**Soft full-body assist suit**

**Who needs it, and why**
- Carers, farm hands and store workers stoop and squat all day and go home with sore backs.
- Care homes and small employers want a suit that a worker wears over a shift, with no hard frame.

**What it must do**
- Help straighten the trunk and thighs: at least 15 N m at the lower back and 10 N m at each hip, over the deepest fifth of a lift.
- Help lightly in walking, without holding back the leg's swing.
- Give full help within 20 seconds of setting off.
- Let the wearer switch the help off by hand.

**Who it fits**
- Height 1.72 m, 70 to 85 kg, own shoes in size 42 (300 by 114 mm).
- Waist 272 by 188 mm. Lower back to hip 150 mm, hip to knee 415 mm, knee to ankle 382 mm.
- Fit is set by hand.

**Movement to leave free**
- Lower back 60° forward, at 60°/s.
- Hips 20° back to 110° forward, at 200°/s.
- Knees to 130°; ankles 20° up and 45° down.
- Sitting on a chair.

**Limits**
- 2.85 kg as worn, shoes included.
- Heels raised by 30 mm at most.
- No charging, mains or cartridges.
- Anything under pressure stays at or below 3 bar.
- Wet, dusty floors.
- The top comes off for washing.
- ISO metric threads, so that customers can mend it.

**Business**
- 60 suits a year.
- A middle-priced product: cost matters, but comfort and help come first.
- The maker is a small workshop with machining, sewing, printing and sheet-cutting equipment. Outside suppliers cover casting, moulding, forming, coating and standard parts.

---

## What a stoop asks for

The help is needed deep in the bend and hardly at all upright. With a lever of 88 mm behind the lower back, 15 N m takes 170 N. At the hip the lever shrinks from 150 mm upright to about 95 mm in a full squat. A line over the buttock must therefore lengthen by 122.5 mm × 1.92 rad = 235 mm and still pull. The back line needs only 88 mm × 1.05 rad = 92 mm.

## Where the force comes from

| Option | At the brief's limits | Verdict |
|---|---|---|
| Motors and cables | 15 N m at 60°/s is 16 W; two hips at 10 N m and 200°/s add 70 W | Needs charging |
| Elastic bands | 85 N a side after 74 mm of stretch | Always on; switching off needs a clutch that lets go under load |
| Air muscles, hand pump | At least 183 mL of free air a side | Busies the hands; no help in step with walking |
| Air muscles, heel pumps | The wearer's weight does the work | Chosen |

A rigid frame would also need hinges in line with joints inside the body. Muscles only pull, so cloth and straps can carry them.

## Twelve strands

Three strands run up each side of the back and three over each buttock. Each is a soft gel tube in a braid, and pulls while the braid's fibres lie under 54.7° to its axis.

- **Back:** a 13 mm tube with a 0.8 mm wall, in a 14 mm braid gathered 1.5 times.
- **Hip:** an 11 mm tube with a 1 mm wall, in a 12 mm braid gathered 1.45 times.

Both tubes fill their braid when empty, so no pressure is spent on swelling them. Their ends are necked to 8 by 5 mm, so one ferrule fits all 24.

A hip braid that gave all 235 mm would need gathering more than 1.65 times. Its fibres would then lie at about 55° upright and wouldn't pull. An elastic tab in series, 68 mm free and taut at 150% stretch, gives 102 mm, and the braid gives the other 133 mm.

## A charge that rises in the bend

The heel pump acts on about 54 cm², the oval halfway across its fold (33 mm about two centres 30 mm apart). At 100 kPa it takes 540 N, plus 71 N for its spring. That is within a 70 kg wearer's 687 N. Pumping straight to the 214 kPa wanted in a lift would take 1,160 N before the spring.

So each side is filled to 100 kPa upright and then shut in. Stretching makes the strands thinner and squeezes the air. If back and hips bend together, it reaches an estimated 214 kPa at four fifths of the bend. At its end it would reach 290 kPa, but the safety valve is set to 270, for which the table's last column is worked out.

| Joint | At four fifths | At the end |
|---|---|---|
| Lower back | 2 × 110 N × 88 mm = 19 N m | 2 × 167 N × 88 mm = 29 N m |
| Each hip | 133 N × 106 mm = 14 N m | 191 N × 95 mm = 18 N m |

There is no motor, reducer or bearing; the strands slide on cloth under guides and thigh straps. Knees and ankles get no muscle.

## Bringing the pull back to the belt

Each back bundle ends in a ladder lock. A 38 mm strap runs from it over the shoulder, and a 25 mm strap goes on under the arm to the belt's flank, level with the lower back's axis. A stoop therefore doesn't slacken it. The bought 500 N lock there sees up to 180 N from the air, if the safety valve opens late.

Each hip bundle ends in a like lock. Its elastic tab is tacked to a knee wrap, which holds by non-slip foam and the thigh's taper.

## A heel that pumps and still stands firm

A hinged flap would let the heel sink under load. Here the heel is a fixed block, and only a soft tread in its underside moves, by 13 mm. A step presses the tread flush, and the wearer then stands on the block's rim. Outsole, clamp ring and cup reach 24 mm; treadle and footbed add 1.5 mm each, which makes 27 mm.

The piston runs on the rounded rim of a central post, so it can tilt with the floor without jamming. The intake sits behind the upper's skirt, which keeps splashes off it. A groove in the block lets it breathe.

## One valve block a side

The block sits under the collarbone, within reach of a hand. It holds:
- a relief valve at 100 kPa and a 0.3 mm bleed, which lets a standing wearer's heel settle;
- a check valve, and a safety valve at 270 kPa on the held air;
- a selector that puts the hip strands on the held air for lifting (knob upright), or on the pump for walking (across); a third setting (aslant) is for lifting with a filled side, and vents its pump;
- a quick-exhaust valve, which empties them as the heel lifts;
- a push button that empties that side and keeps it off.

Three 4 by 2.5 mm polyurethane tubes reach each block. The leg tube bows free beside the calf, passes three keepers on the thigh and joins the two belt tubes on the side strap. Valves, fittings, buckles, zips, studs and braid are bought.

## Materials and processes for 60 suits

| Pieces | Material | Process, and what it asks |
|---|---|---|
| Top, tights, uppers | Knit | Set on a form and trimmed; open ends |
| Belt, straps, wraps | Weave, webbing, elastic | Laser-cut flat and rolled; no tooling |
| Belt cover, guides | Leather, 2 and 3 mm | Laser-cut and rolled |
| Shoulder caps | Leather, 3 mm | Stretched wet; tapered to leave the form |
| Neck and hip pads | Foam | Pressed hot in two-part moulds |
| Knee plates | Polypropylene, 2 mm | Laser-cut, bent |
| Bladders | Styrene gel (TPE) | Cut tube, ends necked hot |
| Barbs, plugs | Aluminium 6061-T6 | Turned from 8 mm hexagon bar |
| Ferrules | Aluminium 6061-T4 | Turned, then crimped; soft temper |
| Manifolds, anchors, valve blocks | Aluminium 6061-T6 | Milled from plate, drilled from the sides, anodised |
| Pump cup, ring, piston, treadle | PA12 | Powder-printed; 120 of each don't repay a mould |
| Diaphragm | Natural rubber | Pressed; tread, fold and bead in one |

## Building and mending

1. Crimp each strand and test it for leaks.
2. Screw three into a manifold, the middle one first, and pin their plugs in an anchor. The 6.5 mm hexagon leaves room for a 5 mm spanner.
3. Build and test the valve blocks and pumps.
4. Dress a form with tights, belt and top, then fit bundles, straps and blocks.
5. Add foot wraps, knee plates and tubes, and close the belt cover with its studs.

The diaphragm is changed from below: ten screws out, and the clamp ring folds down on the outsole.

## Check against the brief

- **15 and 10 N m:** missed when only the back bends. The hip strands then keep their room, the pressure rises less, and the back gets an estimated 12 N m at four fifths of the bend. A fourth back strand a side must bring that to 12 × 4/3 = 16 N m; it adds weight and filling time. Friction under the guides may eat the spare 1 N m. With four strands a full squat brings the held air to an estimated 201 kPa × 220 mL / 119 mL − 101 kPa = 271 kPa, so a safety valve at 270 spills next to none; but one that shuts again only at 243 leaves a plain stoop about 14 N m, until steps refill the side. The valve must therefore shut again at 260 or above, and the pull must be measured. With the hips bent too, the air gives 18 and 13.5 N m or more over the deepest fifth of the rise, after the safety valve has spilled some (17 and 13 if it shuts only at 243); that is to be tested, as belt and knee wraps hold by grip.
- **Free movement and speed:** to be tested. A stiff gel would add its own pull in a deep squat, which must be worked out before the grade is chosen.
- **Walking:** to be tested. The help is slight, and the tread hangs 13 mm below a lifted heel. If it trips the wearer, the pump's stroke must be cut, at the cost of more steps to fill. The hip strands' emptying must be timed against the leg's swing.
- **20 seconds:** to be tested; estimated at six to eight steps of each foot, or about 10 seconds. The fourth back strand takes a fifth more air a side, which makes it about 12.
- **Off by hand:** met, with one button a side.
- **Fit:** drawn to the given body (waist 272 by 188 mm; 150, 415 and 382 mm between joints; shoes 300 by 114 mm); straps set by hand. Met, but a hip line shortened by more than about 14 mm brings its lock against the knee wrap's foam pad, so the wrap must then sit lower.
- **Sitting:** to be tested. Only soft strands cross the buttocks, but they may wear, and the metal anchors lie behind the thigh about 100 mm above the knee, with the knee plate's stiff hump just behind them. Where these press, they need padding.
- **2.85 kg:** missed. The estimate is 3.6 kg with shoes; the two foot units alone take 0.86 kg. The added back strands and groin straps bring about 0.15 kg more. I know no cheap way to lose 0.75 + 0.15 = 0.9 kg: will the buyer accept it?
- **Heel 30 mm:** met at rest, 27 mm; missed for the first seconds of standing, when air can still hold the heel up to 13 mm higher, until the bleed has let it out. The selector's third setting vents a filled side's pump, so that the heel is down before a lift: half a 70 kg wearer's weight keeps (343 − 71) N / 54 cm² = 50 kPa on that air, and the quick-exhaust valve on its way out needs 20. Will the buyer allow those seconds otherwise, if trials show a firm stand?
- **No charging:** met; the heels pump all the air.
- **3 bar:** to be tested; the deepest bend would bring an estimated 2.9 bar, and a safety valve set to 3 may need a tenth more, 3.3, to blow off. It is set to 2.7, since a tenth more is 2.97 bar; the deepest bend may then spill some air. Until steps with the pump unvented make that up, at most an estimated 202 kPa is left at four fifths of the bend, on the rise from it as in the next, which still gives up to 18 N m at the back and 13.5 N m at each hip.
- **Wet and dust:** to be tested, for grip and for grit in the diaphragm's fold. The outsole is drawn smooth and needs a profile; water more than 10 mm deep gets into the intake's bay.
- **Washing:** met for the top, which comes off once the guides' four studs are undone. The tights hold the leg tubes in sewn keepers, so those must be drawn out first.
- **Metric threads:** met.
- **Middle price at 60 a year:** not costed; parts and hours must be priced before release.
- **A whole shift, no hard frame:** there is no frame; comfort, and the life of gel and diaphragm, are to be tested.

The weakest spot is the belt. In a stoop from the waist alone, both ends of each back line lift it, with an estimated 4 × 90 = 360 N. Straight hips hold it down with only about 16 N a side, so the waist's grip must do the rest. To stay without a frame, the belt needs a strap round each groin, at some cost in comfort; trials on wearers must settle it. With the added strands, and the hips shut off from the held air on the walking setting, the pair must bear an estimated 4 × 155 = 620 N.

The model that follows has neither the fourth back strands nor the groin straps. The strands need a manifold, anchor and guide for four; the straps need a path clear of the hip strands, and seams that bear the load. The back's pull, the belt and the costing hold up its release; the weight and the heel's first seconds wait for the buyer.

design.py (build123d, millimetres) builds the pieces and their assembly, and ends with product, the parts list, where each made piece names the folder of its shop programs. Its other words: bodies: what moves as one, the first standing still; joins: how the copies of a body hold; joints: a tree, each at 0 in the pose drawn; holds_by: the pair that keeps a setting, or hand, or load; lifted: off the floor for this move; stops: copies that meet at the end of a range; springs: their two ends; order: each copy with the way it comes from, and how far; show: about six seconds of the product at work; slings: cloth or cord fast to two bodies; yearly: how many are made in a year; spec: the ratings, loads, sizes and flows of such a product; drives: what moves each axis; balances: it walks, flies, swims or balances; harnesses: wires and cables with their ends, holds and runs, cut to length. Part 1 of 3:

FILE: design.py
"""Soft pneumatic assist suit: twelve gel muscles on back and hips, filled by a pump under each heel.
It is drawn as worn, without the wearer. x points to his right, y forward, z up; places are given for his right side."""
import math
from bisect import bisect
from collections import namedtuple
from functools import cache
from itertools import accumulate

from build123d import *


FRONT, BACK, RIGHT, LEFT = 1, -1, 1, -1
SIDES = (RIGHT, LEFT)
UP, DOWN = (Align.CENTER, Align.CENTER, Align.MIN), (Align.CENTER, Align.CENTER, Align.MAX)

# ---- The wearer's joints, about which the suit bends
LUMBAR, HIP, KNEE, ANKLE = (0, 10, 1065), (90, 0, 915), (148, 0, 500), (132, -12, 118)

# ---- His body under the cloth, widest on y = 0. Rows: z, x from, x to, y from, y to, fullness in front and behind
WAIST = (-136, 136, -76, 112, 2.9, 2.6)
KNEE_SEAM = (KNEE[2], 91, 203, -54, 64, 2.1, 2.1)  # thigh and calf are two tubes
TRUNK = [(LUMBAR[2], *WAIST), (1085, *WAIST), (1130, -135, 135, -75, 112, 2.8, 2.8), (1200, -148, 148, -82, 118, 2.8, 3.4),
         (1260, -168, 168, -95, 120, 2.6, 4), (1330, -181, 181, -106, 108, 2.3, 4.2), (1385, -186, 186, -101, 88, 2.1, 3.8),
         (1420, -166, 166, -88, 70, 2, 3.3), (1448, -116, 116, -72, 62, 2, 2.6), (1474, -70, 70, -54, 62, 2, 2), (1492, -64, 64, -50, 62, 2, 2)]
THIGH = [KNEE_SEAM, (570, 78, 198, -56, 72, 2.1, 2.1), (660, 52, 196, -66, 86, 2.1, 2.1), (740, 26, 193, -80, 96, 2.1, 2.1),
         (795, 8, 188, -102, 101, 2.1, 2.2), (835, -10, 182, -125, 103, 2.2, 2.3), (870, -26, 175, -134, 105, 2.3, 2.5),
         (905, -52, 165, -116, 107, 2.5, 2.6), (935, -82, 152, -88, 109, 2.6, 2.6), (962, -112, 141, -76, 111, 2.8, 2.6), (995, *WAIST)]
CALF = [(150, 97, 167, -50, 30, 2.1, 2.1), (166, 97, 167, -50, 30, 2.1, 2.1), (184, 94, 174, -56, 33, 2.1, 2.1), (194, 94, 174.5, -57, 33, 2.1, 2.1),
        (235, 100, 192, -63, 35, 2.1, 2.1), (300, 102, 210, -73, 42, 2.1, 2.2), (370, 101, 216, -76, 47, 2.1, 2.3), (440, 100, 210, -62, 54, 2.1, 2.2), KNEE_SEAM]
SHOULDER, ELBOW, WRIST = (176, -26, 1350), (218, 8, 1102), (112, 222, 1150)
SHOULDER_R, ELBOW_R, WRIST_R, ELBOW_BEND, CUFF_TRIM = 56, 42, 29, 46, 12
GUSSET_AT, GUSSET_R = (195, -11, 1236), 44  # in the armpit
CHEST_SEAM_Z, SLEEVE_LAP = 1185, 5  # midriff and sleeves are sewn to the chest
# The corded seam over shoulder and upper arm. Points: along the arm, degrees round it, layers of knit under it
ARM_SEAM, SEAM_D = [(-22, -11, 1), (-18, 20, 1), (-4, 44, 1), (20, 60, 1), (70, 66, 1), (120, 68, 1), (160, 68, 2), (200, 68, 2)], 2.5
# The shoe in its wrap, about a point on the floor under its heel. Rows: z, y from, y to, x from, x to, fullness
FOOT_AT = (ANKLE[0], -44, 0)
SOLE = (-58, 242, -57, 57, 3, 3)
FOOT = [(3, *SOLE), (44, *SOLE), (70, -57, 230, -55, 55, 2.8, 2.8), (92, -55, 172, -51, 51, 2.5, 2.5),
        (117, -46, 108, -45, 45, 2.3, 2.3), (142, -16, 81, -39, 39, 2.3, 2.3), (172, -9, 77, -38, 38, 2.3, 2.3)]
UPRIGHT = Plane((0, 0, 0), (0, 0, 1), (0, 1, 0))  # rows that part into front and back
SIDEWAYS = Plane((0, 0, 0), (0, 0, 1), (-1, 0, 0))  # rows that part into left and right

# ---- Thicknesses
KNIT, WEBBING, WEAVE, PADDED, LEATHER, PLATE = 1, 1.5, 2, 3, 3, 2
LAP_GAP = 0.2  # hook and loop between two layers
TAB_W = 38

# ---- Belt. Flats: angle from the back, distance of the mid-surface, radius of the next bend
BELT_Z, BELT_H, BELT_GAP = 1030, 90, 30
WAISTBAND_Z = (990, 1075)  # of the tights; it keeps the belt's screw heads off the skin
SPINE_FLAT, MANIFOLD_FLAT, FLANK_FLAT, GROIN_FLAT, BELLY_FLAT = (0, 78), (12, 85.5), (70, 135.5), (150, 133), (180, 114)
BELT = [(*SPINE_FLAT, 60), (*MANIFOLD_FLAT, 42), (*FLANK_FLAT, 68), (100, 140.5, 72), (125, 143, 50), (*GROIN_FLAT, 28), (*BELLY_FLAT, 0)]
SPACER_H = 8  # the tubes pass under the cover
COVER_T = 2
COVER_LIFT = (WEAVE + COVER_T) / 2
COVER = [(0, SPINE_FLAT[1] + COVER_LIFT, 20), (-30, 54, 50), (MANIFOLD_FLAT[0], 110, 62),
         (FLANK_FLAT[0], FLANK_FLAT[1] + COVER_LIFT + SPACER_H, 40), (82, 153, 0)]
STUD_PITCH, STUD_ROWS, FLANK_STUD_AT = 35, 45, 18
STUD_D, STUD_RIM, STUD_DOME_D, STUD_H, STUD_TAPPED = 15, 1.2, 10, 8, 6.6
SCREW_D, SCREW_HOLE, SCREW_HEAD_D, SCREW_HEAD_H, SHORT_SCREW, GUIDE_SCREW, LONG_SCREW = 4, 4.5, 10, 1, 8, 10, 16
SLIDE_WIRE, SLIDE_PITCH, BELT_STRAP_ROWS, BELT_STRAP_L = 3, 12, 48, 60

# ---- Muscles. A bundle's frame has x across, y along the strands and z away from the body. Paths: y, z, radius
STRAND_PITCH, BACK_SLEEVE_D = 14, 14
BLADDER_D, BLADDER_BORE, NECK_D = 8, 5, 8.6  # every bladder's necks, and the braid over them
HIP_BLADDER_D, HIP_BLADDER_BORE = 11, 9  # between its necks it fills the braid, so that no air of a step is lost in swelling it
BRAID_T, BRAID_TAUT = 0.5, 18  # its wall, the same on back and hips so that one ferrule fits both, and the fibres' angle when taut
HIP_SLEEVE_D = HIP_BLADDER_D + 2 * BRAID_T
BACK_BLADDER_D, BACK_BLADDER_BORE = BACK_SLEEVE_D - 2 * BRAID_T, 11.4  # it lies on the braid even when empty, so the braid bears the whole charge
BACK_GATHER, HIP_GATHER = 1.5, 1.45  # taut length over worn length: upright, the fibres lie at 51 and 49 degrees, and pull under 54.7
CHARGE_KPA, SAFETY_KPA = 100, 270  # to which the pumps fill the upright suit, and at which the muscles blow off: a tenth more is still under 3 bar
BACK_PATH = [(0, 0, 0), (90, 0, 300), (244, 43, 200), (340, 34, 40), (368, 6, 0)]
HIP_PATH = [(0, 0, 0), (36, 0, 24), (112, 78, 72), (250, 20, 200), (334, 8, 80), (385, 8, 0)]
MANIFOLD_AT, BACK_ROOT_Z, HIP_ROOT_Z, BACK_SPLAY, HIP_SPLAY = 59, 1072, 990, 9, 8
PITCH = {3: 0.5, 4: 0.7, 5: 0.8, 6: 0.75, 8: 0.75}  # by thread diameter; M6 and M8 are fine threads
PORT_D, PORT_DRILL, PORT_CHAMFER, BARB_PORT_D, BARB_PORT_DRILL = 5, 4.2, 5.6, 6, 5.2
BARB_THREAD, RELIEF_D, RELIEF_L, HEX_AF, HEX_H = 7.5, 4.9, 1.5, 8, 3
INLET_HEX_H = 6.5  # an open spanner, 5 thick, goes in between manifold and ferrule
BARB_D, BARB_L, BARB_TIP_D, BARB_LEAD, BARB_BORE = 5.6, 14, 4.6, 2, 2.5
COLLAR_D, COLLAR_L = 7.8, 4.5  # the ferrule pinches the braid on it, with no gel between
BARB_GROOVES, BARB_GROOVE_W = ((1.5, 7), (6.5, BLADDER_BORE), (9.5, BLADDER_BORE)), 1.5  # height over the hexagon, root diameter
SHANK_D, SHANK_L, SHANK_HOLE, PIN_AT, PIN_HOLE = 4.9, 6.5, 5, 3, 2.3  # the blind plug is pinned in its anchor
PIN_D, PIN_WALL, PIN_SLOT = 2, 0.4, 0.12  # spring pin ISO 8752, and its slot over its diameter
FERRULE_TUBE, FERRULE_L, CRIMP_WALL = 11.5, 12, 1  # before it is crimped
END_COVER_WALL, END_COVER_L, LONG_COVER_L, SWELL = 0.3, 13, 33, 6
HEXES = (INLET_HEX_H, HEX_H)  # at a strand's near and far end
BLADDER_ENDS = [height + COLLAR_L for height in HEXES]
BLOCK_T = 12  # manifolds and valve blocks
MANIFOLD_W, MANIFOLD_H, GALLERY_Y, GALLERY_D, MANIFOLD_SCREW_Y = 44, 20, 10.5, 2.5, 16
GALLERY_PLUG_D, GALLERY_PLUG_L, PORT_DEPTH, PORT_TAPPED, FITTING_TAPPED = 3, 3, 11, 9, 6
ANCHOR_WEB, CORNER_R, EDGE_BREAK = 7, 2, 0.5
ANCHOR_TAB_L, ANCHOR_TAIL, TAB_TACKED = 80, 55, 12
TAB_STIFFNESS, TAB_STRETCH = 110, 1.5  # heavy woven elastic: the N that double its length, and the strain at which its yarns go taut
# Each anchor is a ladder lock, with the same bars as the bought ones on the side straps
LADDER_T, LADDER_SLOT, LADDER_BAR, LADDER_LIP, LADDER_RISE, LADDER_SIDE = 10, 5, 5, 4, 4, 2.5
LIP_START = LADDER_BAR / 2 + LADDER_SLOT  # from the middle bar
TAIL_DEPTH, LEG_DEPTH = (LADDER_T + WEBBING) / 2, (LADDER_T + 3 * WEBBING) / 2 + LAP_GAP  # of a strap's two layers under the lip

# ---- Valve block, on the shoulder strap under the collarbone, where neither thigh nor load reaches it
VALVE_AT, VALVE_W, VALVE_H, VALVE_PORT_PITCH, SELECTOR_Y, CHECK_Y, VALVE_SCREW_AT = 173, 44, 42, 14, -5, 9, (7, 16)
VALVE_GALLERY_D, VALVE_PORT_DEPTH, VALVE_PLUG_D, VALVE_PLUG_L, CHECK_D, CHECK_L, CHECK_DEPTH, CHECK_PRESS = 3.3, 8, 4, 4, 4.5, 6, 18, 0.02
CHECK_MOUTH, CHECK_LEAD_IN, CHECK_BORE, CHECK_NOSE, CHECK_PLAY, CHECK_BAND = 10.6, 0.35, 2, 0.3, 0.06, 2.5
CHECK_RING_BORE, CHECK_CORD, CHECK_GROOVE_AT, CHECK_GROOVE_W = 3, 1, 1.8, 1.4  # the seat squeezes the O-ring by a quarter
EXHAUST_THREAD, EXHAUST_DRILL, EXHAUST_CHAMBER, EXHAUST_NOSE_D, EXHAUST_L, EXHAUST_H, EXHAUST_PLAY = 8, 7.25, 10, 5, 15, 12, 0.06
RELEASE_AF, RELEASE_D, RELEASE_H, BUTTON_STEM_D, BUTTON_STEM_L, BUTTON_TRAVEL = 10, 9.5, 14, 4, 9, 2
BUTTON_D, BUTTON_H, BUTTON_NECK_D, BUTTON_NECK_L = 12, 4, 6, 8
SELECTOR_W, SELECTOR_H, SELECTOR_PORT_R, SELECTOR_SCREW_AT, SELECTOR_TURN, SELECTOR_VENT = 23, 7, 5, 7.5, 90, -45
KNOB_D, KNOB_RIM, KNOB_L, KNOB_W, KNOB_H, KNOB_STEM_L = 14, 2, 24, 5, 12, 4
CAP_SCREW_D, CAP_SCREW_L, CAP_SCREW_HOLE, CAP_SCREW_SINK = 3, 10, 3.4, 6.2
JET_AF, JET_HEX_H, JET_NOSE, JET_FEED, JET_BORE = 6, 3, 1, 2.2, 0.3
TUBE_D, FITTING_THREAD, FITTING_BORE = 4, 4, 2.5  # M5 stud ends to ISO 16030, which are short and need ports in metal
PUMP_FITTING_L, INTAKE_VALVE_L, RELIEF_VALVE_L = 16, 14, 18

# ---- Back guides, shoulder caps, neck pad
GUIDE_AT, GUIDE_H, GUIDE_END_BOW = Pos(105, -34.5, 1259) * Rot(12, 11, 0), 66, 10
GUIDE = [(0, 61, 16), (-32, 77.5, 36), (12, 75, 30), (58, 55.5, 20), (42, 58.5, 0)]
GUIDE_STUDS, GUIDE_END = (-61, 6), 18
PATCH_D, PATCH_DEPTHS = 18, (2.3, 3.4)  # they double the knit behind each stud
CAP = [(0, -52, 52, -55, 55, 2.1, 2.1), (40, -44, 44, -41, 41, 2.2, 2.2), (76, -34, 34, -28, 28, 2.3, 2.3)]  # from the rim upward
CAP_TRIM, CAP_AT = 0.5, Pos(122, -90.8, 1385) * Rot(0, 0, 19) * Rot(67, 0, 80)  # sewn to the yoke on both sides
PAD = [(1305, -177, 177, -104, 104, 4, 4), (1340, -176, 176, -107, 107, 3.6, 3.6), (1390, -150, 150, -106, 106, 2.8, 2.8),
       (1430, -116, 116, -103, 103, 2.4, 2.4), (1470, -94, 94, -98, 98, 2.1, 2.1), (1525, -78, 78, -102, 102, 2, 2)]
PAD_BASE, PAD_CUSHION, PAD_SEAM, PAD_EDGE_R, PAD_CORNER_R, PAD_HOLE_D, PAD_HOLE_Z = 5, 11, 1.5, 4, 8.5, 4, 1508
PAD_PARTING = 60  # blunts the wing tips
# Corners of its cushions (x, z)
PAD_TOP, COLLAR_TIP, COLLAR_FOOT, WING_TIP, WING_FOOT = (0, 1518), (62, 1492), (0, 1466), (84, 1466), (60, 1388)
TONGUE_TOP, PAD_BOTTOM = (0, 1406), (0, 1316)

# ---- Harness
YOKE_X, YOKE_Y, YOKE_Z = 168, 30, (1392, 1470)
CHEST_AT = Pos(0, 128, 1290) * Rot(-78, 0, 0)
BUCKLE_STRAP, BUCKLE_W, BUCKLE_H, BUCKLE_SOCKET, BUCKLE_PLUG, BUCKLE_SLOT, BUCKLE_BAR, BUCKLE_WALL = 25, 31, 8, 31, 18, 3.5, 3.2, 1.4
CHEST_STRAP_L, CHEST_STRAP_DIP = 55, 9
# As on a rucksack, the back muscles' pull goes over the shoulder and back under the arm, to the belt's flank. That point lies on
# the lumbar axis, so a stoop doesn't slacken the straps. Bends: start from the lock's middle bar, angle, radius, skew
SHOULDER_STRAP_L, SHOULDER_STRAP = 303, [(16, -44, 18, 13), (71, -17, 18, -17), (85, -40, 18, -29), (144, -9, 30, -2), (196, -9, 60, -2), (232, -6, 60, -2)]
SIDE_STRAP_L, SIDE_STRAP = 254, [(74, -59, 39, -61), (204, -21, 67, -2)]
SHOULDER_TAIL, SIDE_TAIL = [(27, TAIL_DEPTH, 18), (68, 33, 0)], [(60, TAIL_DEPTH, 0)]  # corners of the ends that the wearer pulls
SIDE_LOCK_ALONG, SIDE_LOCK_LEAN, SIDE_LOCK_OUT, LOCK_LOOP_L = -14, 35, 26, 30
STRAP_KEEPERS, STRAP_KEEPER_EYE, STRAP_KEEPER_L = (69, 180), 8, 20  # along the side strap; each takes all three tubes

# ---- Legs. Straps lie square to the hip bundle, so far along it
LEG_AXIS = (-17, -67)
THIGH_STRAP_W, THIGH_STRAP_AT = 50, {RIGHT: 352, LEFT: 258}
THIGH_STRAP = {RIGHT: [(-180, 88.5, 64), (-135, 80, 90), (-90, 74, 96), (-45, 86, 6), (0, 83.5, 68), (55, 74, 75), (95, 81, 50), (135, 85.5, 64)],
               LEFT: [(-180, 103.5, 76), (-135, 97.5, 104), (-90, 90.5, 106), (-45, 96.5, 6), (0, 102, 88), (50, 100.5, 88), (90, 95.5, 72), (135, 97, 80)]}
WRAP_AT, WRAP_H, WRAP_RISE, WRAP_TALL, WRAP_TAB_W, WRAP_TAB_PITCH = 430, 50, 25, (52, 84), 20, 25  # its ends are taller
WRAP_DROP, WRAP_DEEP = 25, (100, 160)  # its back reaches lower, to the elastic tab's end
WRAP = [(-180, 78.5, 2), (-150, 74, 66), (-120, 67.5, 68), (-90, 63.5, 42), (0, 65.8, 55), (45, 66, 57), (90, 65.7, 48), (120, 74.5, 50), (150, 79.5, 2), (180, 78.5, 0)]
KNEE_PLATE_AT = Pos(139, 8, 562) * Rot(0, -HIP_SPLAY, 0) * Rot(-10, 0, 0)
KNEE_PLATE, KNEE_PLATE_END, KNEE_HUMP_H, KNEE_TAIL = [(0, 110, 6), (60, 82, 70), (90, 68, 0)], 36, 72, 156
KNEE_SLOT_L, KNEE_SLOT_W, KNEE_SLOT_AT, KNEE_STRAP_W, KNEE_STRAP_HEAD = 30, 8, (15, -50), 25, 36
TOGGLE_W = 10
HUMP_PAD_T, HUMP_PAD_TUNNEL, HUMP_PAD = 10, 4, [(-48, -58), (-39, -100.5), (3, -109.5), (13, -64)]
KNEECAP = [(0, 68.5, 52), (35, 66, 48), (70, 60, 0)]
HIP_PAD_AT = Pos(188, -10, 810) * Rot(0, 0, -2) * Rot(0, 82.5, 0)
HIP_PAD_L, HIP_PAD_W, HIP_PAD_T, HIP_PAD_EDGE_R, HIP_PAD_CURVES = 180, 88, 12, 7, (160, 900)
HIP_PATCH_T, HIP_PATCH_AT = 3.5, Pos(0, 0, 810) * Rot(0, 0, 72) * Rot(90, 0, 0) * Pos(0, 0, 140)
HIP_PATCH = [(36, 115), (-6, 100), (-32, 72), (-37, 25), (-22, -50), (0, -94), (37, -116), (72, -102), (89, -60), (87, 40), (66, 84)]
KEEPER_W, KEEPER_L = 15, 14
KEEPERS = [((162.8, 16, 912), 5, 22), ((177.6, 46, 820), 26, 6), ((192.8, 28, 692), 15, 2)]  # place, turn and lean
ZIP_ENDS, ZIP_W, ZIP_T, ZIP_SLIDER, ZIP_STOP = ((151, 212), (190, 402)), 4, 1.2, (22, 7), (8, 6)
ZIP_PULL, ZIP_PULL_EYE, ZIP_PULL_LIFT = (19, 6), (7, 2.5), 25
NECK_ZIP_ENDS = ((0, 1478), (0, 1340))

# ---- Foot wraps and heel pumps
OUTSOLE_T, MIDSOLE_T, MIDSOLE_LAYERS, MIDSOLE_Y = 1.5, 12, 2, 94
TREADLE_T, PUMP_WALL, PUMP_RIB, RIB_PITCH = 1.5, 2, 1.2, 22
FOOTBED_Z = OUTSOLE_T + MIDSOLE_LAYERS * MIDSOLE_T
RIM_Z = FOOTBED_Z - TREADLE_T
# The pump is an oval: its radii count from two centres, which lie PUMP_SPAN apart along the foot
PUMP_Y, PUMP_SPAN, PUMP_STROKE, PUMP_R, FLANGE_R = 25, 30, 13, 40.5, 44
CUP_Z, PISTON_Z, ROOF_Z, PISTON_R, PISTON_WALL = 7, 13, 15, 26.5, 1.5
DIAPHRAGM_T, FOLD_AT, FOLD_R, TREAD_R, TREAD_H, TREAD_EDGE_R = 1.5, 35.5, 9, 19, 10, 4
GROOVE_W, GROOVE_PITCH = 3, 44
BEAD_W, BEAD_H, BEAD_GROOVE_W, BEAD_GROOVE_H = 2, 2.5, 3.2, 1.7  # with the ring down on the cup, the flange's bead is squeezed by a fifth
CUP_SCREW_R, CUP_SCREWS, BOSS_D, INSERT_WALL, CUP_INSERT_L, PORT_INSERT_L, INSERT_ROOM = 48, 10, 10, 0.5, 5, 7, 1
PUMP_PORT_X, PUMP_PORT_Z, PUMP_DUCT_D, PORT_BOSS_D, PORT_NOTCH = 40, 17, 3, 11, 13
AIRWAY_X, AIRWAY_H, AIRWAY_MOUTH = 52.5, 4, 5  # a groove in the cup's side: its bottom, its height, and how far it runs on past the upper's skirt
SPRING_D, SPRING_WIRE, SPRING_COILS, SPRING_FREE, SPRING_Z, SPRING_PLAY, SPIGOT_TIP_D, SPIGOT_H = 24, 2, 5, 45, (4, 22), 0.4, 15, 17
BARREL_BORE, BARREL_ROOM, POST_FLARE, POST_RIM_R, POST_PLAY = 33, 1.5, 1.2, 1.5, 0.5
UPPER_FRONT, FITTING_HOLE = 66, 10  # the upper is open in front, so the shod foot steps back into it
ANKLE_STRAP_AT, ANKLE_STRAP_W, ANKLE_TAIL = Pos(0, 33, 165) * Rot(0, 180, 0), 50, (50, 190)  # tails: length and heading
ANKLE_STRAP = [(-180, 51, 31), (-135, 50, 40), (-90, 44.5, 40), (-45, 51, 33), (0, 53, 33), (45, 51, 40), (90, 44.5, 42), (135, 50, 31)]
HEEL_STRAP_AT, HEEL_STRAP_W, HEEL_TAIL = Pos(0, 38, 116) * Rot(16, 0, 0), 20, (52, -8)
HEEL_STRAP = [(0, 106, 28), (30, 97.5, 28), (60, 73, 100), (90, 50.5, 60), (120, 53, 36), (150, 59, 36), (180, 60, 36),
              (210, 59, 36), (240, 53, 60), (270, 50.5, 100), (300, 73, 28), (330, 97.5, 22)]
STRAP_LOCK_L, STRAP_LOCK_GAP, STRAP_LOCK_WALL, STRAP_LOCK_LEVER = 10, 3.6, 1, 22
INSTEP_STRAP_Y, INSTEP_STRAP = 113, [(60, 77, 80), (90, 58, 3), (180, 0, 3), (270, 58, 88), (300, 77, 30), (360, 92, 26)]
TOE_STRAP_Y, TOE_STRAP = 190, [(0, 63, 52), (30, 67, 16), (60, 64, 42), (90, 54, 3), (180, 0, 3), (270, 54, 42), (300, 64, 21), (330, 67, 50)]
SHOE_H, SHOE_TREAD = 90, [(-60, 0), (55, 0), (60, 3), (130, 3), (145, 0), (165, 0), (244, 14)]  # heel, waist, ball and toe spring: y, z

# ---- Push-in fittings, as sold
PUSH_IN_ELBOW_TUBE = 4  # tube outside diameter
PUSH_IN_ELBOW_D = 5  # thread diameter, major
PUSH_IN_ELBOW_PITCH = 0.8  # thread pitch
PUSH_IN_ELBOW_LT = 4  # thread length
PUSH_IN_ELBOW_HEX = 8  # width across flats
PUSH_IN_ELBOW_HEX_H = 4  # height of the hexagon
PUSH_IN_ELBOW_BODY = 10.5  # body diameter
PUSH_IN_ELBOW_AXIS_H = 12.0  # height of the tube's axis over the seat
PUSH_IN_ELBOW_REACH = 18.5  # from the thread's axis to the collar's end
PUSH_IN_ELBOW_COLLAR = 2.2  # height of the release collar over the body
PUSH_IN_ELBOW_INSERT = 15  # depth that the tube goes in, from the collar's end
PUSH_IN_ELBOW_ORIFICE = 2.5  # narrowest bore
PUSH_IN_FITTING_TUBE = 4  # tube outside diameter
PUSH_IN_FITTING_D = 5  # thread diameter, major
PUSH_IN_FITTING_PITCH = 0.8  # thread pitch
PUSH_IN_FITTING_LT = 4  # thread length
PUSH_IN_FITTING_HEX = 10  # width across flats
PUSH_IN_FITTING_HEX_H = 4  # height of the hexagon
PUSH_IN_FITTING_BODY = 9.8  # body diameter
PUSH_IN_FITTING_H = 14.5  # height of the body over the seat
PUSH_IN_FITTING_COLLAR = 2.2  # height of the release collar over the body
PUSH_IN_FITTING_INSERT = 15  # depth that the tube goes in, from the collar's top
PUSH_IN_FITTING_ORIFICE = 2.5  # narrowest bore

# ---- Tubes, 4 x 2.5: free lengths, and the points that they are led through
LEG_TUBE, BELT_TUBES, STRAP_TUBES, VALVE_TUBES = (728, 132, 101, 305), (245, 255), 120, (145, 150, 155)
CALF_BOW = [(265, -70, 65), (250, -75, 130), (225, -35, 260), (238, -5, 400), (224, 5, 540), (200, 25, 620)]
WAIST_LOOP = [(195, 10, 955), (228, 15, 990), (180, 30, 1070)]


# ================================================================ Cloth shaped over a form
def arch(row, side):
    """Half of a row's outline, from side to side."""
    x, y0, y1, z0, z1, above, below = row
    high, power = (z1, above) if side > 0 else (z0, below)
    turns = [(math.cos(k * math.pi / 200), round(math.sin(k * math.pi / 200), 9)) for k in range(201)]
    fine = [complex((y0 + y1) / 2 + (y1 - y0) / 2 * math.copysign(abs(c) ** (2 / power), c), high * s ** (2 / power)) for c, s in turns]
    run = [0, *accumulate(abs(b - a) for a, b in zip(fine, fine[1:]))]
    spots = [(bisect(run, s := run[-1] * k / 12) - 1, s) for k in range(1, 12)]
    points = [fine[0], *(fine[i] + (fine[i + 1] - fine[i]) * (s - run[i]) / (run[i + 1] - run[i]) for i, s in spots), fine[-1]]
    ways = [Vector(0, 0, way * side * run[-1] / 12) for way in (1, -1)]
    return Edge.make_spline([Vector(x, p.real, p.imag) for p in points], ways, parameters=list(range(13)), scale=False)


def even(rows):
    """Rows at even steps, on curves that pass through the given ones and never overshoot them."""
    steps = [math.hypot(b[0] - a[0], max(abs(v - u) for u, v in zip(a[1:5], b[1:5]))) for a, b in zip(rows, rows[1:])]
    rates = [[(v - u) / h for u, v in zip(a, b)] for a, b, h in zip(rows, rows[1:], steps)]
    slopes = [rates[0], *([2 * p * q / (p + q) if p * q > 0 else 0 for p, q in zip(a, b)] for a, b in zip(rates, rates[1:])), rates[-1]]
    out, count = [], max(round(sum(steps) / 10), 6 * len(rows) - 4)
    for i in range(count):
        s, k = i * sum(steps) / (count - 1), 0
        while k < len(steps) - 1 and s > steps[k]:
            s, k = s - steps[k], k + 1
        t, h = s / steps[k], steps[k]
        out.append([(1 + 2 * t) * (1 - t) ** 2 * a + t * (1 - t) ** 2 * h * p + t * t * (3 - 2 * t) * b + t * t * (t - 1) * h * q
                    for a, b, p, q in zip(rows[k], rows[k + 1], slopes[k], slopes[k + 1])])
    return out


def arches(rows, side, grow):
    """The half outlines of all rows, moved out by grow, square to the surface."""
    edges = [arch(r, side) for r in even(rows)]
    if not grow:
        return edges
    grid = [[(e.position_at(j / 12), e.tangent_at(j / 12)) for j in range(13)] for e in edges]
    grown = []
    for k, line in enumerate(grid):
        points = []
        for (p, way), (before, _), (after, _) in zip(line, grid[max(k - 1, 0)], grid[min(k + 1, len(grid) - 1)]):
            out, climb = Vector(0, way.Z, -way.Y) * side, after - before
            points.append(p + out * grow * math.hypot(1, out.dot(climb) / climb.X))
        step = (points[1] - points[0]).length
        grown.append(Edge.make_spline(points, [line[0][1] * step, line[-1][1] * step], parameters=list(range(13)), scale=False))
    return grown


def body(rows, grow=0, side=0, at=UPRIGHT):
    """A smooth solid through the rows, or one half of it."""
    if side:
        outlines = [Wire([e, Edge.make_line(e @ 1, e @ 0)]) for e in arches(rows, side, grow)]
    else:
        outlines = [Wire(pair) for pair in zip(arches(rows, 1, grow), arches(rows, -1, grow))]
    return Solid.make_loft([at * w for w in outlines])


def cloth(form, thick, *trims):
    """Cloth as it lies on form(0): open at the form's flat ends, and trimmed at planes that face the part that stays."""
    outside, inside = form(thick).faces(), form(0).faces()
    ends, mouths = outside.filter_by(GeomType.PLANE), inside.filter_by(GeomType.PLANE)
    hems = [(end - mouths.sort_by_distance(end.center())[0]).face() for end in ends]
    with BuildPart() as piece:
        add(Solid(Shell([*(outside - ends), *(inside - mouths), *hems])))
        for plane in trims:
            split(bisect_by=plane)
    return piece.part


def from_height(z):
    return Plane.XY.offset(z)


def to_height(z):
    return Plane.YX.offset(-z)


# ================================================================ Sheet and webbing, cut flat and rolled
Pattern = namedtuple("Pattern", "blank thick bends place")
Bend = namedtuple("Bend", "start angle radius skew", defaults=[0])  # where it starts along the blank, its angle, its mean radius and its line's skew
Run = namedtuple("Run", "length bends place legs")


def facing(angle, distance, along=0, z=0):
    """A seat on an upright flat that faces angle degrees from the back toward the right. Its y points up, its z outward."""
    sin, cos = math.sin(math.radians(angle)), math.cos(math.radians(angle))
    return Plane((distance * sin + along * cos, along * sin - distance * cos, z), (cos, sin, 0), (sin, -cos, 0))


def corners(flats, start, end):
    """The corners (x, y, radius) of a band that lies along flats (angle, distance, radius of the next bend)."""
    points = [(*tuple(facing(*flats[0][:2], start).origin)[:2], 0)]
    for (a, p, radius), (b, q, _) in zip(flats, flats[1:]):
        turn = math.radians(b - a)
        points.append((*tuple(facing(a, p, (q - p * math.cos(turn)) / math.sin(turn)).origin)[:2], radius))
    return points + [(*tuple(facing(*flats[-1][:2], end).origin)[:2], 0)]


def symmetric(flats, end):
    """The corners of a band whose right half is given from the middle of the back."""
    right = corners(flats, 0, end)[1:]
    return [(-x, y, radius) for x, y, radius in right[::-1]] + right


def unrolled(points):
    legs = [(Vector(a[:2]), Vector(b[:2]) - Vector(a[:2])) for a, b in zip(points, points[1:])]
    bends, stations = [], [0]
    for (_, before), (_, after), (*_, radius) in zip(legs, legs[1:], points[1:]):
        turn = math.atan2(before.cross(after).Z, before.dot(after))
        setback = radius * math.tan(abs(turn) / 2)
        bends.append(Bend(stations[-1] + before.length - setback, -math.degrees(turn), radius))
        stations.append(bends[-1].start + radius * abs(turn) - setback)
    start, heading = legs[0]
    place = Plane(start, heading, heading.cross(Vector(0, 0, 1)))
    return Run(stations[-1] + legs[-1][1].length, bends, place, [(s, a, way.normalized()) for s, (a, way) in zip(stations, legs)])


def on_blank(run, seat):
    """Where a seat's axis passes through the flat blank."""
    s, corner, way = max(run.legs, key=lambda leg: (round(leg[2].cross(Vector(0, 0, 1)).dot(seat.z_dir), 6), -(leg[1] - seat.origin).length))
    return s + (seat.origin - corner).dot(way), seat.origin.Z


def bend_line(bend):
    """A frame on the blank whose Y axis is the line where a bend starts."""
    return Pos(bend.start, 0) * Rot(0, 0, bend.skew)


def past(bend):
    """How a bend moves the flat that follows it."""
    line, pivot = bend_line(bend), Pos(0, 0, math.copysign(bend.radius, bend.angle))
    return line * pivot * Rot(0, -bend.angle, 0) * pivot.inverse() * Pos(-bend.radius * math.radians(abs(bend.angle)), 0, 0) * line.inverse()


def on_band(pattern, from_end):
    """A frame in a flat of the rolled piece, so far from the blank's end."""
    place, x = pattern.place.location, pattern.blank.bounding_box().max.X - from_end
    for bend in pattern.bends:
        if bend.start < x:
            place = place * past(bend)
    return place * Pos(x, 0)


def rolled(pattern):
    """The piece that a flat blank gives when it is rolled."""
    blank, thick, bends, place = pattern
    place, rest, solids = place.location, blank, []
    before, beyond = (Face.make_rect(2000, 2000, Plane((x, 0, 0))) for x in (-1000, 1000))
    for bend in [*bends, Bend(blank.bounding_box().max.X + 1, 0, 0)]:
        line, angle = bend_line(bend), bend.angle
        solids += [place * Pos(0, 0, -thick / 2) * Solid.extrude(f, (0, 0, thick)) for f in (rest & line * before).faces()]
        if angle:
            allowance, pivot, turned = bend.radius * math.radians(abs(angle)), Pos(0, 0, math.copysign(bend.radius, angle)), line.inverse() * blank
            spans = [(turned & Edge.make_line((x := allowance * k / 8, -500), (x, 500))).edges()[0].bounding_box() for k in range(9)]
            sections = [Face.make_rect(s.size.Y, thick, Plane((0, s.center().Y, 0), (0, 1, 0), (1, 0, 0))) for s in spans]
            if all(abs(s.min.Y - spans[0].min.Y) + abs(s.max.Y - spans[0].max.Y) < 1e-4 for s in spans):
                curve = Solid.revolve(sections[0], abs(angle), Axis(pivot.position, (0, -angle, 0)))
            else:
                curve = Solid.make_loft([pivot * Rot(0, -angle * k / 8, 0) * pivot.inverse() * f.outer_wire() for k, f in enumerate(sections)])
            solids.append(place * line * curve)
            place = place * past(bend)
            rest = (blank & line * Pos(allowance, 0) * beyond).face()
    with BuildPart() as piece:
        add(solids)
    return piece.part


def band(points, width, thick, corner=2, holes=()):
    """The pattern of a band of even width."""
    run = unrolled(points)
    with BuildSketch() as blank:
        RectangleRounded(run.length, width, corner, align=(Align.MIN, Align.CENTER))
        if holes:
            with Locations([on_blank(run, seat) for seat in holes]):
                Circle(SCREW_HOLE / 2, mode=Mode.SUBTRACT)
    return Pattern(blank.face(), thick, run.bends, run.place)


def loop(width, bar, leg, neck, tail):
    """The pattern of webbing that turns round a bar on the Y axis. Its leg lies under the bar toward +X, and from neck to tail its end lies flat on the leg."""
    radius, dip = (bar + WEBBING) / 2, 2 * WEBBING
    drop = radius - WEBBING - LAP_GAP
    close = math.atan2(drop, neck) + math.asin(radius / math.hypot(drop, neck))
    setback = dip * math.tan(close / 2)
    landing = leg + radius * (math.pi + close) + math.sqrt(neck ** 2 + drop ** 2 - radius ** 2) - setback
    with BuildSketch() as blank:
        RectangleRounded(landing + dip * close - setback + tail - neck, width, 2, align=(Align.MIN, Align.CENTER))
    bends = [Bend(leg, 180 + math.degrees(close), radius), Bend(landing, -math.degrees(close), dip)]
    return Pattern(blank.face(), WEBBING, bends, Plane((leg, 0, -radius), (-1, 0, 0), (0, 0, 1)))


def reeved(width, length, tail, bends=(), side=RIGHT):
    """The pattern of webbing in a ladder lock whose middle bar is the Y axis. Its leg runs toward +X, and its pull nips the tail against the lip."""
    flank, top, tight = LADDER_BAR / 2 + 1, LADDER_T / 2 + 1, 2.3
    run = unrolled([*tail[::-1], (LIP_START - 1.3, TAIL_DEPTH, tight), (flank, -top, tight), (-flank, -top, tight),
                    (-flank, top - LADDER_RISE, tight), (LIP_START - 0.5, LEG_DEPTH, 4), (length, LEG_DEPTH, 0)])
    with BuildSketch() as blank:
        RectangleRounded(run.length, width, 2, align=(Align.MIN, Align.CENTER))
    onward = [Bend(run.length - length + start, angle, radius, side * skew) for start, angle, radius, skew in bends]
    return Pattern(blank.face(), WEBBING, run.bends + onward, Plane(Rot(-90, 0, 0) * run.place.location))


# ================================================================ Right and left
def sided(place, side, across="X"):
    """A place on the right, or its counterpart on the left, for a piece that is symmetric along its own axis across."""
    p = Plane(place) if isinstance(place, Location) else place
    flip = lambda v, axis=None: Vector(side * v.X, v.Y, v.Z) * (side if axis == across else 1)
    return Plane(flip(p.origin), flip(p.x_dir, "X"), flip(p.z_dir, "Z")).location


def both(*places, across="X"):
    return [sided(p, side, across) for side in SIDES for p in places]


def mirrored(part):
    with BuildPart() as other:
        mirror(part, about=Plane.YZ)
    return other.part


# ================================================================ Top and tights
UPPER_ARM, FOREARM = Vector(ELBOW) - Vector(SHOULDER), Vector(WRIST) - Vector(ELBOW)
ARM = Plane(SHOULDER, UPPER_ARM, UPPER_ARM.cross(FOREARM)).location
SLEEVE_AT = Plane((*WRIST[:2], CHEST_SEAM_Z + SLEEVE_LAP), (FOREARM.Y, -FOREARM.X, 0)).location


@cache
def trunk_form(grow):
    return body(TRUNK, grow)


@cache
def arm_form(grow):
    """The bent arm in its own plane, with the shoulder at the origin."""
    bend = UPPER_ARM.get_angle(FOREARM)
    setback = ELBOW_BEND * math.tan(math.radians(bend / 2))
    upper, lower = UPPER_ARM.length - setback, FOREARM.length - setback + CUFF_TRIM
    elbow = Axis((upper, ELBOW_BEND, 0), (0, 0, 1))
    with BuildPart() as arm:
        with BuildSketch(Plane.XZ):
            with BuildLine():
                crown = CenterArc((0, 0), SHOULDER_R + grow, 180, -94)
                Polyline(crown @ 1, (upper, ELBOW_R + grow), (upper, 0), crown @ 0)
            make_face()
        revolve(axis=Axis.X)
        revolve(arm.faces().sort_by(Axis.X)[-1], elbow, bend)
        add(Solid.make_cone(ELBOW_R + grow, WRIST_R + grow, lower, Plane((upper, 0, 0), (0, 0, 1), (1, 0, 0))).rotate(elbow, bend))
    return arm.part


def chest_form(grow):
    arm = ARM * arm_form(grow)
    gussets = Solid.make_cylinder(GUSSET_R + grow, 2 * GUSSET_AT[0], Plane(GUSSET_AT, (0, 0, 1), (-1, 0, 0)))
    return trunk_form(grow) + [arm, arm.mirror(Plane.YZ), gussets]


def sleeve_form(grow):
    """The sleeve laps over the chest's upper arm, for a cover stitch all round."""
    return SLEEVE_AT.inverse() * ARM * arm_form(KNIT + grow)


def thigh_form(grow):
    return body(THIGH, grow)


def calf_form(grow):
    return body(CALF, grow)


def make_chest():
    knit = cloth(chest_form, KNIT, from_height(CHEST_SEAM_Z))
    with BuildPart() as chest:
        add(knit)
        with Locations(both(*GUIDE_STUD_SEATS)):
            Cylinder(SCREW_HOLE / 2, 2 * LEATHER, align=DOWN, mode=Mode.SUBTRACT)
    return chest.part


def make_midriff():
    return cloth(trunk_form, KNIT, to_height(CHEST_SEAM_Z))


def make_sleeve():
    return cloth(sleeve_form, KNIT, to_height(0), Plane.XZ)


def waist_form(grow):
    return body([(z, *WAIST) for z in WAISTBAND_Z], grow - KNIT)


def make_waistband():
    return cloth(waist_form, KNIT)


def make_thigh():
    return cloth(thigh_form, KNIT, Plane.YZ)  # up to the centre seam


def make_calf():
    return cloth(calf_form, KNIT)


def make_zip(rows, side, ends):
    """Its tapes and the slit between them aren't drawn"""
    slider, stop = map(Vector, ends)
    rise = (stop - slider) / (stop.Y - slider.Y)
    outside, inside = body(rows, KNIT + ZIP_T, side), body(rows, KNIT, side)
    with BuildPart() as fastener:
        with BuildSketch(Plane.XZ.offset(-10 * side)):
            SlotCenterPoint((slider + stop) / 2, stop, ZIP_W)
        extrude(amount=-120 * side)
        add(outside, mode=Mode.INTERSECT)
        add(inside, mode=Mode.SUBTRACT)
        for end, size in ((stop, ZIP_STOP), (slider, ZIP_SLIDER)):
            at, outward = outside.find_intersection_points(Axis((end.X, 130 * side, end.Y), (0, -side, 0)))[0]
            seat = Plane(at, outward.cross(Vector(rise.X, 0, rise.Y)), outward)
            with BuildSketch(seat.offset(-ZIP_T / 2)):
                SlotOverall(*size, rotation=90)
            extrude(amount=2 * ZIP_T)
        with BuildSketch(seat.location * Pos(0, 0, ZIP_T / 2) * Rot(ZIP_PULL_LIFT, 0, 0) * Pos(0, ZIP_PULL[0] / 2)):  # the pull hangs on the slider
            SlotOverall(*ZIP_PULL, rotation=90)
            with Locations((0, ZIP_PULL[0] / 5)):
                SlotOverall(*ZIP_PULL_EYE, rotation=90, mode=Mode.SUBTRACT)
        extrude(amount=ZIP_T)
    return fastener.part


def make_seam_cord():
    points = []
    for along, turn, layers in ARM_SEAM:
        out = Vector(0, -1, 0).rotate(Axis.X, -turn)
        at, outward = arm_form(layers * KNIT).find_intersection_points(Axis(Vector(along, 0, 0) + out * 2 * SHOULDER_R, -out))[0]
        points.append((ARM * Pos(at + outward * SEAM_D / 2)).position)
    with BuildPart() as cord:
        with BuildLine():
            seam = Spline(points)
        with BuildSketch(Plane(seam @ 0, z_dir=seam % 0)):
            Circle(SEAM_D / 2)
        sweep()
    return cord.part


def hip_form(grow):
    """The side of the hip as a barrel along X whose crown touches z = grow."""
    across, along = HIP_PAD_CURVES
    half = 0.75 * HIP_PAD_L
    end = math.sqrt((along + grow) ** 2 - half ** 2) - along + across
    with BuildPart() as barrel:
        with BuildSketch(Plane.XY.offset(-across)):
            with BuildLine():
                ThreePointArc((-half, end), (0, across + grow), (half, end))
                Polyline((half, end), (half, 0), (-half, 0), (-half, end))
            make_face()
        revolve(axis=Axis((0, 0, -across), (1, 0, 0)))
    return barrel.part


def patch_form(grow):
    return HIP_PATCH_AT.inverse() * thigh_form(KNIT + grow)

def hip_pad_outside():
    """The oval cushion, and the thin patch that it stands on."""
    crown, hip = hip_form(HIP_PAD_T), patch_form(HIP_PATCH_T)
    with BuildPart() as lump:
        with BuildSketch():
            SlotOverall(HIP_PAD_L, HIP_PAD_W)
        extrude(amount=2 * HIP_PAD_T, both=True)
        add(crown, mode=Mode.INTERSECT)
        fillet(lump.faces().sort_by(Axis.Z)[-1].edges(), HIP_PAD_EDGE_R)
    with BuildPart() as patch:
        with BuildSketch():
            with BuildLine():
                Spline(HIP_PATCH, periodic=True)
            make_face()
        extrude(amount=HIP_PAD_W, dir=(0, 0, 1))
        add(hip, mode=Mode.INTERSECT)
    return [HIP_PATCH_AT.inverse() * HIP_PAD_AT * lump.part, patch.part]


def make_hip_pad():
    outside, hip = hip_pad_outside(), patch_form(0)
    with BuildPart() as pad:
        add(outside)
        add(hip, mode=Mode.SUBTRACT)
    return pad.part


# ================================================================ Shoulder harness, neck pad, caps and guides
def harness_form(grow):
    return trunk_form(KNIT + grow)


def make_yoke():
    sides = Plane.YZ.offset(-YOKE_X), Plane.ZY.offset(-YOKE_X)
    return cloth(harness_form, PADDED, from_height(YOKE_Z[0]), to_height(YOKE_Z[1]), *sides, Plane.XZ.offset(-YOKE_Y))


def shoulder_strap_pattern(side):
    """One length of webbing from the back muscles' anchor to the chest. Its tail sets the muscles to the wearer's back."""
    strap = reeved(TAB_W, SHOULDER_STRAP_L, SHOULDER_TAIL, SHOULDER_STRAP, side)
    valve = strap.blank.bounding_box().max.X - SHOULDER_STRAP_L + VALVE_AT
    with BuildSketch() as blank:
        add(strap.blank)
        with Locations([(valve - y, x) for x, y in VALVE_SCREWS]):
            Circle(SCREW_HOLE / 2, mode=Mode.SUBTRACT)
    return strap._replace(blank=blank.face())


def make_shoulder_strap(side):
    return rolled(shoulder_strap_pattern(side))


def side_strap_pattern(side):
    """It is box-stitched to the shoulder strap's end, and runs under the arm to its lock on the belt."""
    return reeved(BUCKLE_STRAP, SIDE_STRAP_L, SIDE_TAIL, SIDE_STRAP, side)


def make_side_strap(side):
    return rolled(side_strap_pattern(side))


def lock_loop_pattern():
    return loop(BUCKLE_STRAP, LADDER_BAR, LOCK_LOOP_L, 9, LOCK_LOOP_L)


def make_lock_loop():
    return rolled(lock_loop_pattern())


def make_stud_patch():
    return disc(PATCH_D, KNIT, SCREW_HOLE)


def chest_strap_pattern():
    return loop(BUCKLE_STRAP, 5.2, CHEST_STRAP_L, 12, 40)


def make_chest_strap():
    return rolled(chest_strap_pattern())


def neck_pad_outside():
    """Collar, two wings and a tongue over the spine, as cushions on a thin web."""
    left = lambda p: (-p[0], p[1])
    rim = [(left(COLLAR_TIP), PAD_TOP, COLLAR_TIP), (COLLAR_TIP, (75, 1481), WING_TIP), (WING_TIP, (76, 1426), WING_FOOT),
           (WING_FOOT, PAD_BOTTOM, left(WING_FOOT))]
    collar_seam, tongue_seam = (COLLAR_FOOT, (34, 1473), COLLAR_TIP), (WING_FOOT, (31, 1401), TONGUE_TOP)
    twin = lambda *curves: [[left(p) for p in c] for c in curves]
    wing = [*rim[1:3], tongue_seam, (TONGUE_TOP, COLLAR_FOOT), collar_seam]

    def slab(outline, height, inset):
        crown = body(PAD, height, BACK)
        with BuildPart() as cushion:
            with BuildSketch(Plane.XZ.offset(10)):
                with BuildLine():
                    for points in outline:
                        (ThreePointArc if len(points) == 3 else Line)(*points)
                make_face()
                offset(amount=-PAD_CORNER_R, kind=Kind.INTERSECTION)
                offset(amount=PAD_CORNER_R - inset)
            extrude(amount=130, dir=(0, -1, 0))
            add(crown, mode=Mode.INTERSECT)
            if inset:
                fillet(cushion.faces().filter_by(GeomType.BSPLINE)[0].edges(), PAD_EDGE_R)
        return cushion.part

    collar = slab([rim[0], (COLLAR_TIP, COLLAR_FOOT, left(COLLAR_TIP))], PAD_CUSHION + 5, PAD_SEAM)
    tongue = slab([rim[3], (left(WING_FOOT), TONGUE_TOP, WING_FOOT)], PAD_CUSHION, PAD_SEAM)
    right = slab(wing, PAD_CUSHION, PAD_SEAM)
    return [slab(rim + twin(*rim[1:3]), PAD_BASE, 0), collar, tongue, right, right.mirror(Plane.YZ)]


def make_neck_pad():
    cushions, back = neck_pad_outside(), body(PAD, 0, BACK)
    with BuildPart() as pad:
        add(cushions)
        add(back, mode=Mode.SUBTRACT)
        split(bisect_by=Plane.XZ.offset(PAD_PARTING))
        with BuildSketch(Plane.XZ):
            with Locations((0, PAD_HOLE_Z)):
                Circle(PAD_HOLE_D / 2)
        extrude(amount=150, mode=Mode.SUBTRACT)
    return pad.part


def cap_form(grow):
    return body(CAP, grow, at=Plane.XY)


def make_shoulder_cap():
    return cloth(cap_form, LEATHER, from_height(CAP_TRIM))


GUIDE_SEATS = [facing(*flat[:2], along) for flat, along in zip((GUIDE[0], GUIDE[-1]), GUIDE_STUDS)]


def back_guide_pattern():
    run = unrolled(corners(GUIDE, GUIDE_STUDS[0] - GUIDE_END, GUIDE_STUDS[1] + GUIDE_END))
    near, far, half = GUIDE_END_BOW, run.length - GUIDE_END_BOW, GUIDE_H / 2
    with BuildSketch() as blank:
        with BuildLine():
            ThreePointArc((near, half), (0, 0), (near, -half))
            Line((near, -half), (far, -half))
            ThreePointArc((far, -half), (run.length, 0), (far, half))
            Line((far, half), (near, half))
        make_face()
        fillet(blank.vertices(), 3)
        with Locations([on_blank(run, seat) for seat in GUIDE_SEATS]):
            Circle(SCREW_HOLE / 2, mode=Mode.SUBTRACT)
    return Pattern(blank.face(), LEATHER, run.bends, run.place)


def make_back_guide():
    return rolled(back_guide_pattern())


# ================================================================ Belt
ON_BELT = Pos(0, 0, BELT_Z)
SPINE_SEATS = [facing(*SPINE_FLAT, STUD_PITCH / 2, BELT_Z + k * STUD_ROWS / 2).location for k in (1, -1)]
FLANK_SEATS = [facing(*FLANK_FLAT, FLANK_STUD_AT, BELT_Z + k * STUD_ROWS / 2).location for k in (1, -1)]
BACK_ROOT, HIP_ROOT = (facing(*MANIFOLD_FLAT, MANIFOLD_AT, z).location * Pos(0, 0, (WEAVE + BLOCK_T) / 2) * Rot(0, 0, turn)
                       for z, turn in ((BACK_ROOT_Z, -BACK_SPLAY), (HIP_ROOT_Z, 180 + HIP_SPLAY)))
MANIFOLD_SCREWS = [(k * STRAND_PITCH, -MANIFOLD_SCREW_Y) for k in (-1, 1)]
BLOCK_SEATS = [root * Pos(*p, -(WEAVE + BLOCK_T) / 2) for root in (BACK_ROOT, HIP_ROOT) for p in MANIFOLD_SCREWS]


def belt_holes(seats):
    return [Plane(ON_BELT.inverse() * seat) for seat in both(*seats)]


def belt_pattern():
    return band(symmetric(BELT, -BELT_GAP / 2), BELT_H, WEAVE, 3, belt_holes(SPINE_SEATS + FLANK_SEATS + BLOCK_SEATS))


def make_belt():
    return rolled(belt_pattern())


def belt_cover_pattern():
    return band(symmetric(COVER, 30), BELT_H, COVER_T, 4, belt_holes(SPINE_SEATS + FLANK_SEATS))


def make_belt_cover():
    return rolled(belt_cover_pattern())


def belt_strap_pattern():
    """Its end is drawn tight through the slide and closes by hook and loop."""
    return loop(TAB_W, SLIDE_WIRE + LAP_GAP, BELT_STRAP_L, 7, BELT_STRAP_L - 4)


def make_belt_strap():
    return rolled(belt_strap_pattern())


# ================================================================ Muscles
ACROSS = [Pos(k * STRAND_PITCH, 0, 0) for k in (-1, 0, 1)]
NEAR_END = Plane((0, 0, 0), (1, 0, 0), (0, 1, 0))  # the barb's seat on the manifold


def far_end(path):
    """The plug's seat on the anchor. Like the barb's, its z points into the strands."""
    last, before = Vector(0, *path[-1][:2]), Vector(0, *path[-2][:2])
    return Plane(last, (1, 0, 0), before - last)


def centre_line(path, near, far):
    with BuildLine(mode=Mode.PRIVATE) as line:
        FilletPolyline(NEAR_END.offset(near).origin, *[(0, y, z) for y, z, _ in path[1:-1]], far_end(path).offset(far).origin,
                       radius=[r for *_, r in path[1:-1]])
    return line.wire()


def strand_tube(path, far_cover, diameter, bore, neck):
    """A tube along a strand that narrows under both end covers. neck(z) is its end's outline (r, z) over a hexagon z high, from inside to outside."""
    covers = [height + cover for height, cover in zip(HEXES, (END_COVER_L, far_cover))]
    line = centre_line(path, *(cover + SWELL for cover in covers))
    with BuildPart() as tube:
        with BuildSketch(NEAR_END.offset(covers[0] + SWELL)):
            Circle(diameter / 2)
            Circle(bore / 2, mode=Mode.SUBTRACT)
        sweep(path=line)
        for end, tip, cover in zip((NEAR_END, far_end(path)), map(neck, HEXES), covers):
            with BuildSketch(Plane(end.origin, end.x_dir, -end.y_dir)):
                Polygon(*tip, (tip[-1][0], cover), (diameter / 2, cover + SWELL), (bore / 2, cover + SWELL), (tip[0][0], cover), align=None)
            revolve(axis=Axis(end.origin, end.z_dir))
    return tube.part


def gel_tube(path, diameter, bore):
    line = centre_line(path, *BLADDER_ENDS)
    with BuildPart() as tube:
        with BuildSketch(NEAR_END.offset(BLADDER_ENDS[0])):
            Circle(diameter / 2)
            Circle(bore / 2, mode=Mode.SUBTRACT)
        sweep(path=line)
    return tube.part


def bladder_neck(z):
    """Once barb and plug are in, a hot die necks the bladder's ends down on them."""
    return [(BLADDER_BORE / 2, z + COLLAR_L), (BLADDER_D / 2, z + COLLAR_L)]


def make_back_bladder():
    return strand_tube(BACK_PATH, END_COVER_L, BACK_BLADDER_D, BACK_BLADDER_BORE, bladder_neck)


def make_hip_bladder():
    return strand_tube(HIP_PATH, LONG_COVER_L, HIP_BLADDER_D, HIP_BLADDER_BORE, bladder_neck)


def braid_neck(z):
    return [(BLADDER_D / 2, z + COLLAR_L), (COLLAR_D / 2, z + COLLAR_L), (COLLAR_D / 2, z), (NECK_D / 2, z)]


def make_back_braid():
    """The sleeve is longer than its bladder and gathered on it."""
    return strand_tube(BACK_PATH, END_COVER_L, BACK_SLEEVE_D, BACK_BLADDER_D, braid_neck)


def make_hip_braid():
    return strand_tube(HIP_PATH, LONG_COVER_L, HIP_SLEEVE_D, HIP_BLADDER_D, braid_neck)


def end_fitting(height, stem):
    """A hexagon with the braid's collar and the bladder's tail over it. The stem's outline (r, z) runs from its tip to the hexagon."""
    collar, tip = height + COLLAR_L, height + BARB_L
    with BuildPart() as fitting:
        with BuildSketch():
            RegularPolygon(HEX_AF / 2, 6, major_radius=False)
        extrude(amount=height)
        with BuildSketch(Plane.XZ):
            Polygon((0, stem[0][1]), *stem, (COLLAR_D / 2, 0), (COLLAR_D / 2, collar), (BARB_D / 2, collar),
                    (BARB_D / 2, tip - BARB_LEAD), (BARB_TIP_D / 2, tip), (0, tip), align=None)
            with Locations([(root / 2, height + z) for z, root in BARB_GROOVES]):
                Rectangle(1, BARB_GROOVE_W, align=Align.MIN, mode=Mode.SUBTRACT)
        revolve(axis=Axis.Z)
    return fitting.part


def make_blind_plug():
    blank = end_fitting(HEX_H, [(SHANK_D / 2 - EDGE_BREAK, -SHANK_L), (SHANK_D / 2, EDGE_BREAK - SHANK_L), (SHANK_D / 2, 0)])
    with BuildPart() as plug:
        add(blank)
        with Locations(Plane((0, 0, -PIN_AT), z_dir=(0, 1, 0))):
            Hole(PIN_HOLE / 2)
    return plug.part


def make_inlet_barb():
    """Its hexagon is drawn down on the manifold, metal to metal, and takes the bending off the neck."""
    crest, root = BARB_PORT_D / 2, RELIEF_D / 2
    blank = end_fitting(INLET_HEX_H, [(root, -BARB_THREAD), (crest, crest - root - BARB_THREAD), (crest, -RELIEF_L), (root, -RELIEF_L), (root, 0)])
    with BuildPart() as barb:
        add(blank)
        Hole(BARB_BORE / 2)
    return barb.part


def swaged(tube, bore):
    """The outside diameter of a ring of tube that is swaged down to a bore."""
    return round(math.sqrt(bore ** 2 + 4 * CRIMP_WALL * (tube - CRIMP_WALL)), 2)


def make_ferrule():
    """As crimped: it squeezes the braid on the collar, and the bladder on the tail, by a fifth."""
    return disc(swaged(FERRULE_TUBE, NECK_D), FERRULE_L, NECK_D)


def make_end_cover(length=END_COVER_L):
    """Past the ferrule it shrinks further, onto the braid"""
    ferrule = swaged(FERRULE_TUBE, NECK_D)
    return disc(ferrule + 2 * END_COVER_WALL, length, ferrule)


Bore = namedtuple("Bore", "at along drill depth tap tapped reamed lead_in", defaults=[0, 0, False, 0])  # a drilled hole, and its thread


def bores(holes):
    """What drill, tap and countersink take out."""
    cutters = []
    for at, along, drill, depth, tap, tapped, _, lead_in in holes:
        lead = (PORT_CHAMFER - PORT_D) / 2
        mouth = [(tap / 2 + lead, 0), (tap / 2, lead), (tap / 2, tapped), (drill / 2, tapped)] if tap else [(drill / 2, lead_in)]
        if lead_in:
            mouth.insert(0, (drill / 2 + lead_in, 0))
        with BuildPart() as cutter:
            with BuildSketch(Plane.XZ):
                Polygon((0, 0), *mouth, (drill / 2, depth), (0, depth + 0.3 * drill), align=None)
            revolve(axis=Axis.Z)
        cutters.append(Plane(at, z_dir=along) * cutter.part)
    return cutters


def fixing_holes(points, tapped):
    return [Bore((*p, -BLOCK_T / 2), (0, 0, 1), 3.3, tapped + 1.5, SCREW_D, tapped) for p in points]


MANIFOLD_HOLES = [Bore((-MANIFOLD_W / 2, -GALLERY_Y, 0), (1, 0, 0), GALLERY_D, MANIFOLD_W / 2, GALLERY_PLUG_D, GALLERY_PLUG_L + 1),
                  Bore((MANIFOLD_W / 2, -GALLERY_Y, 0), (-1, 0, 0), GALLERY_D, MANIFOLD_W / 2, GALLERY_PLUG_D, GALLERY_PLUG_L + 1),
                  *[Bore(tuple(p.position), (0, -1, 0), BARB_PORT_DRILL, PORT_DEPTH, BARB_PORT_D, PORT_TAPPED) for p in ACROSS],
                  Bore((0, -MANIFOLD_H, 0), (0, 1, 0), PORT_DRILL, MANIFOLD_H - GALLERY_Y, PORT_D, FITTING_TAPPED),
                  *fixing_holes(MANIFOLD_SCREWS, SHORT_SCREW)]


def make_manifold():
    holes = bores(MANIFOLD_HOLES)
    with BuildPart() as manifold:
        with BuildSketch():
            RectangleRounded(MANIFOLD_W, MANIFOLD_H, CORNER_R, align=(Align.CENTER, Align.MAX))
        extrude(amount=BLOCK_T / 2, both=True)
        chamfer(manifold.faces().filter_by(Axis.Z).edges(), EDGE_BREAK)
        for hole in holes:
            add(hole, mode=Mode.SUBTRACT)
    return manifold.part


ANCHOR_BAR_Y = -ANCHOR_WEB - LIP_START
ANCHOR_HOLES = [*[Bore(tuple(p.position), (0, -1, 0), SHANK_HOLE, ANCHOR_WEB + 1) for p in ACROSS],
                *[Bore((p.position.X, -PIN_AT, LADDER_T / 2), (0, 0, -1), PIN_D, LADDER_T + 0.5) for p in ACROSS]]
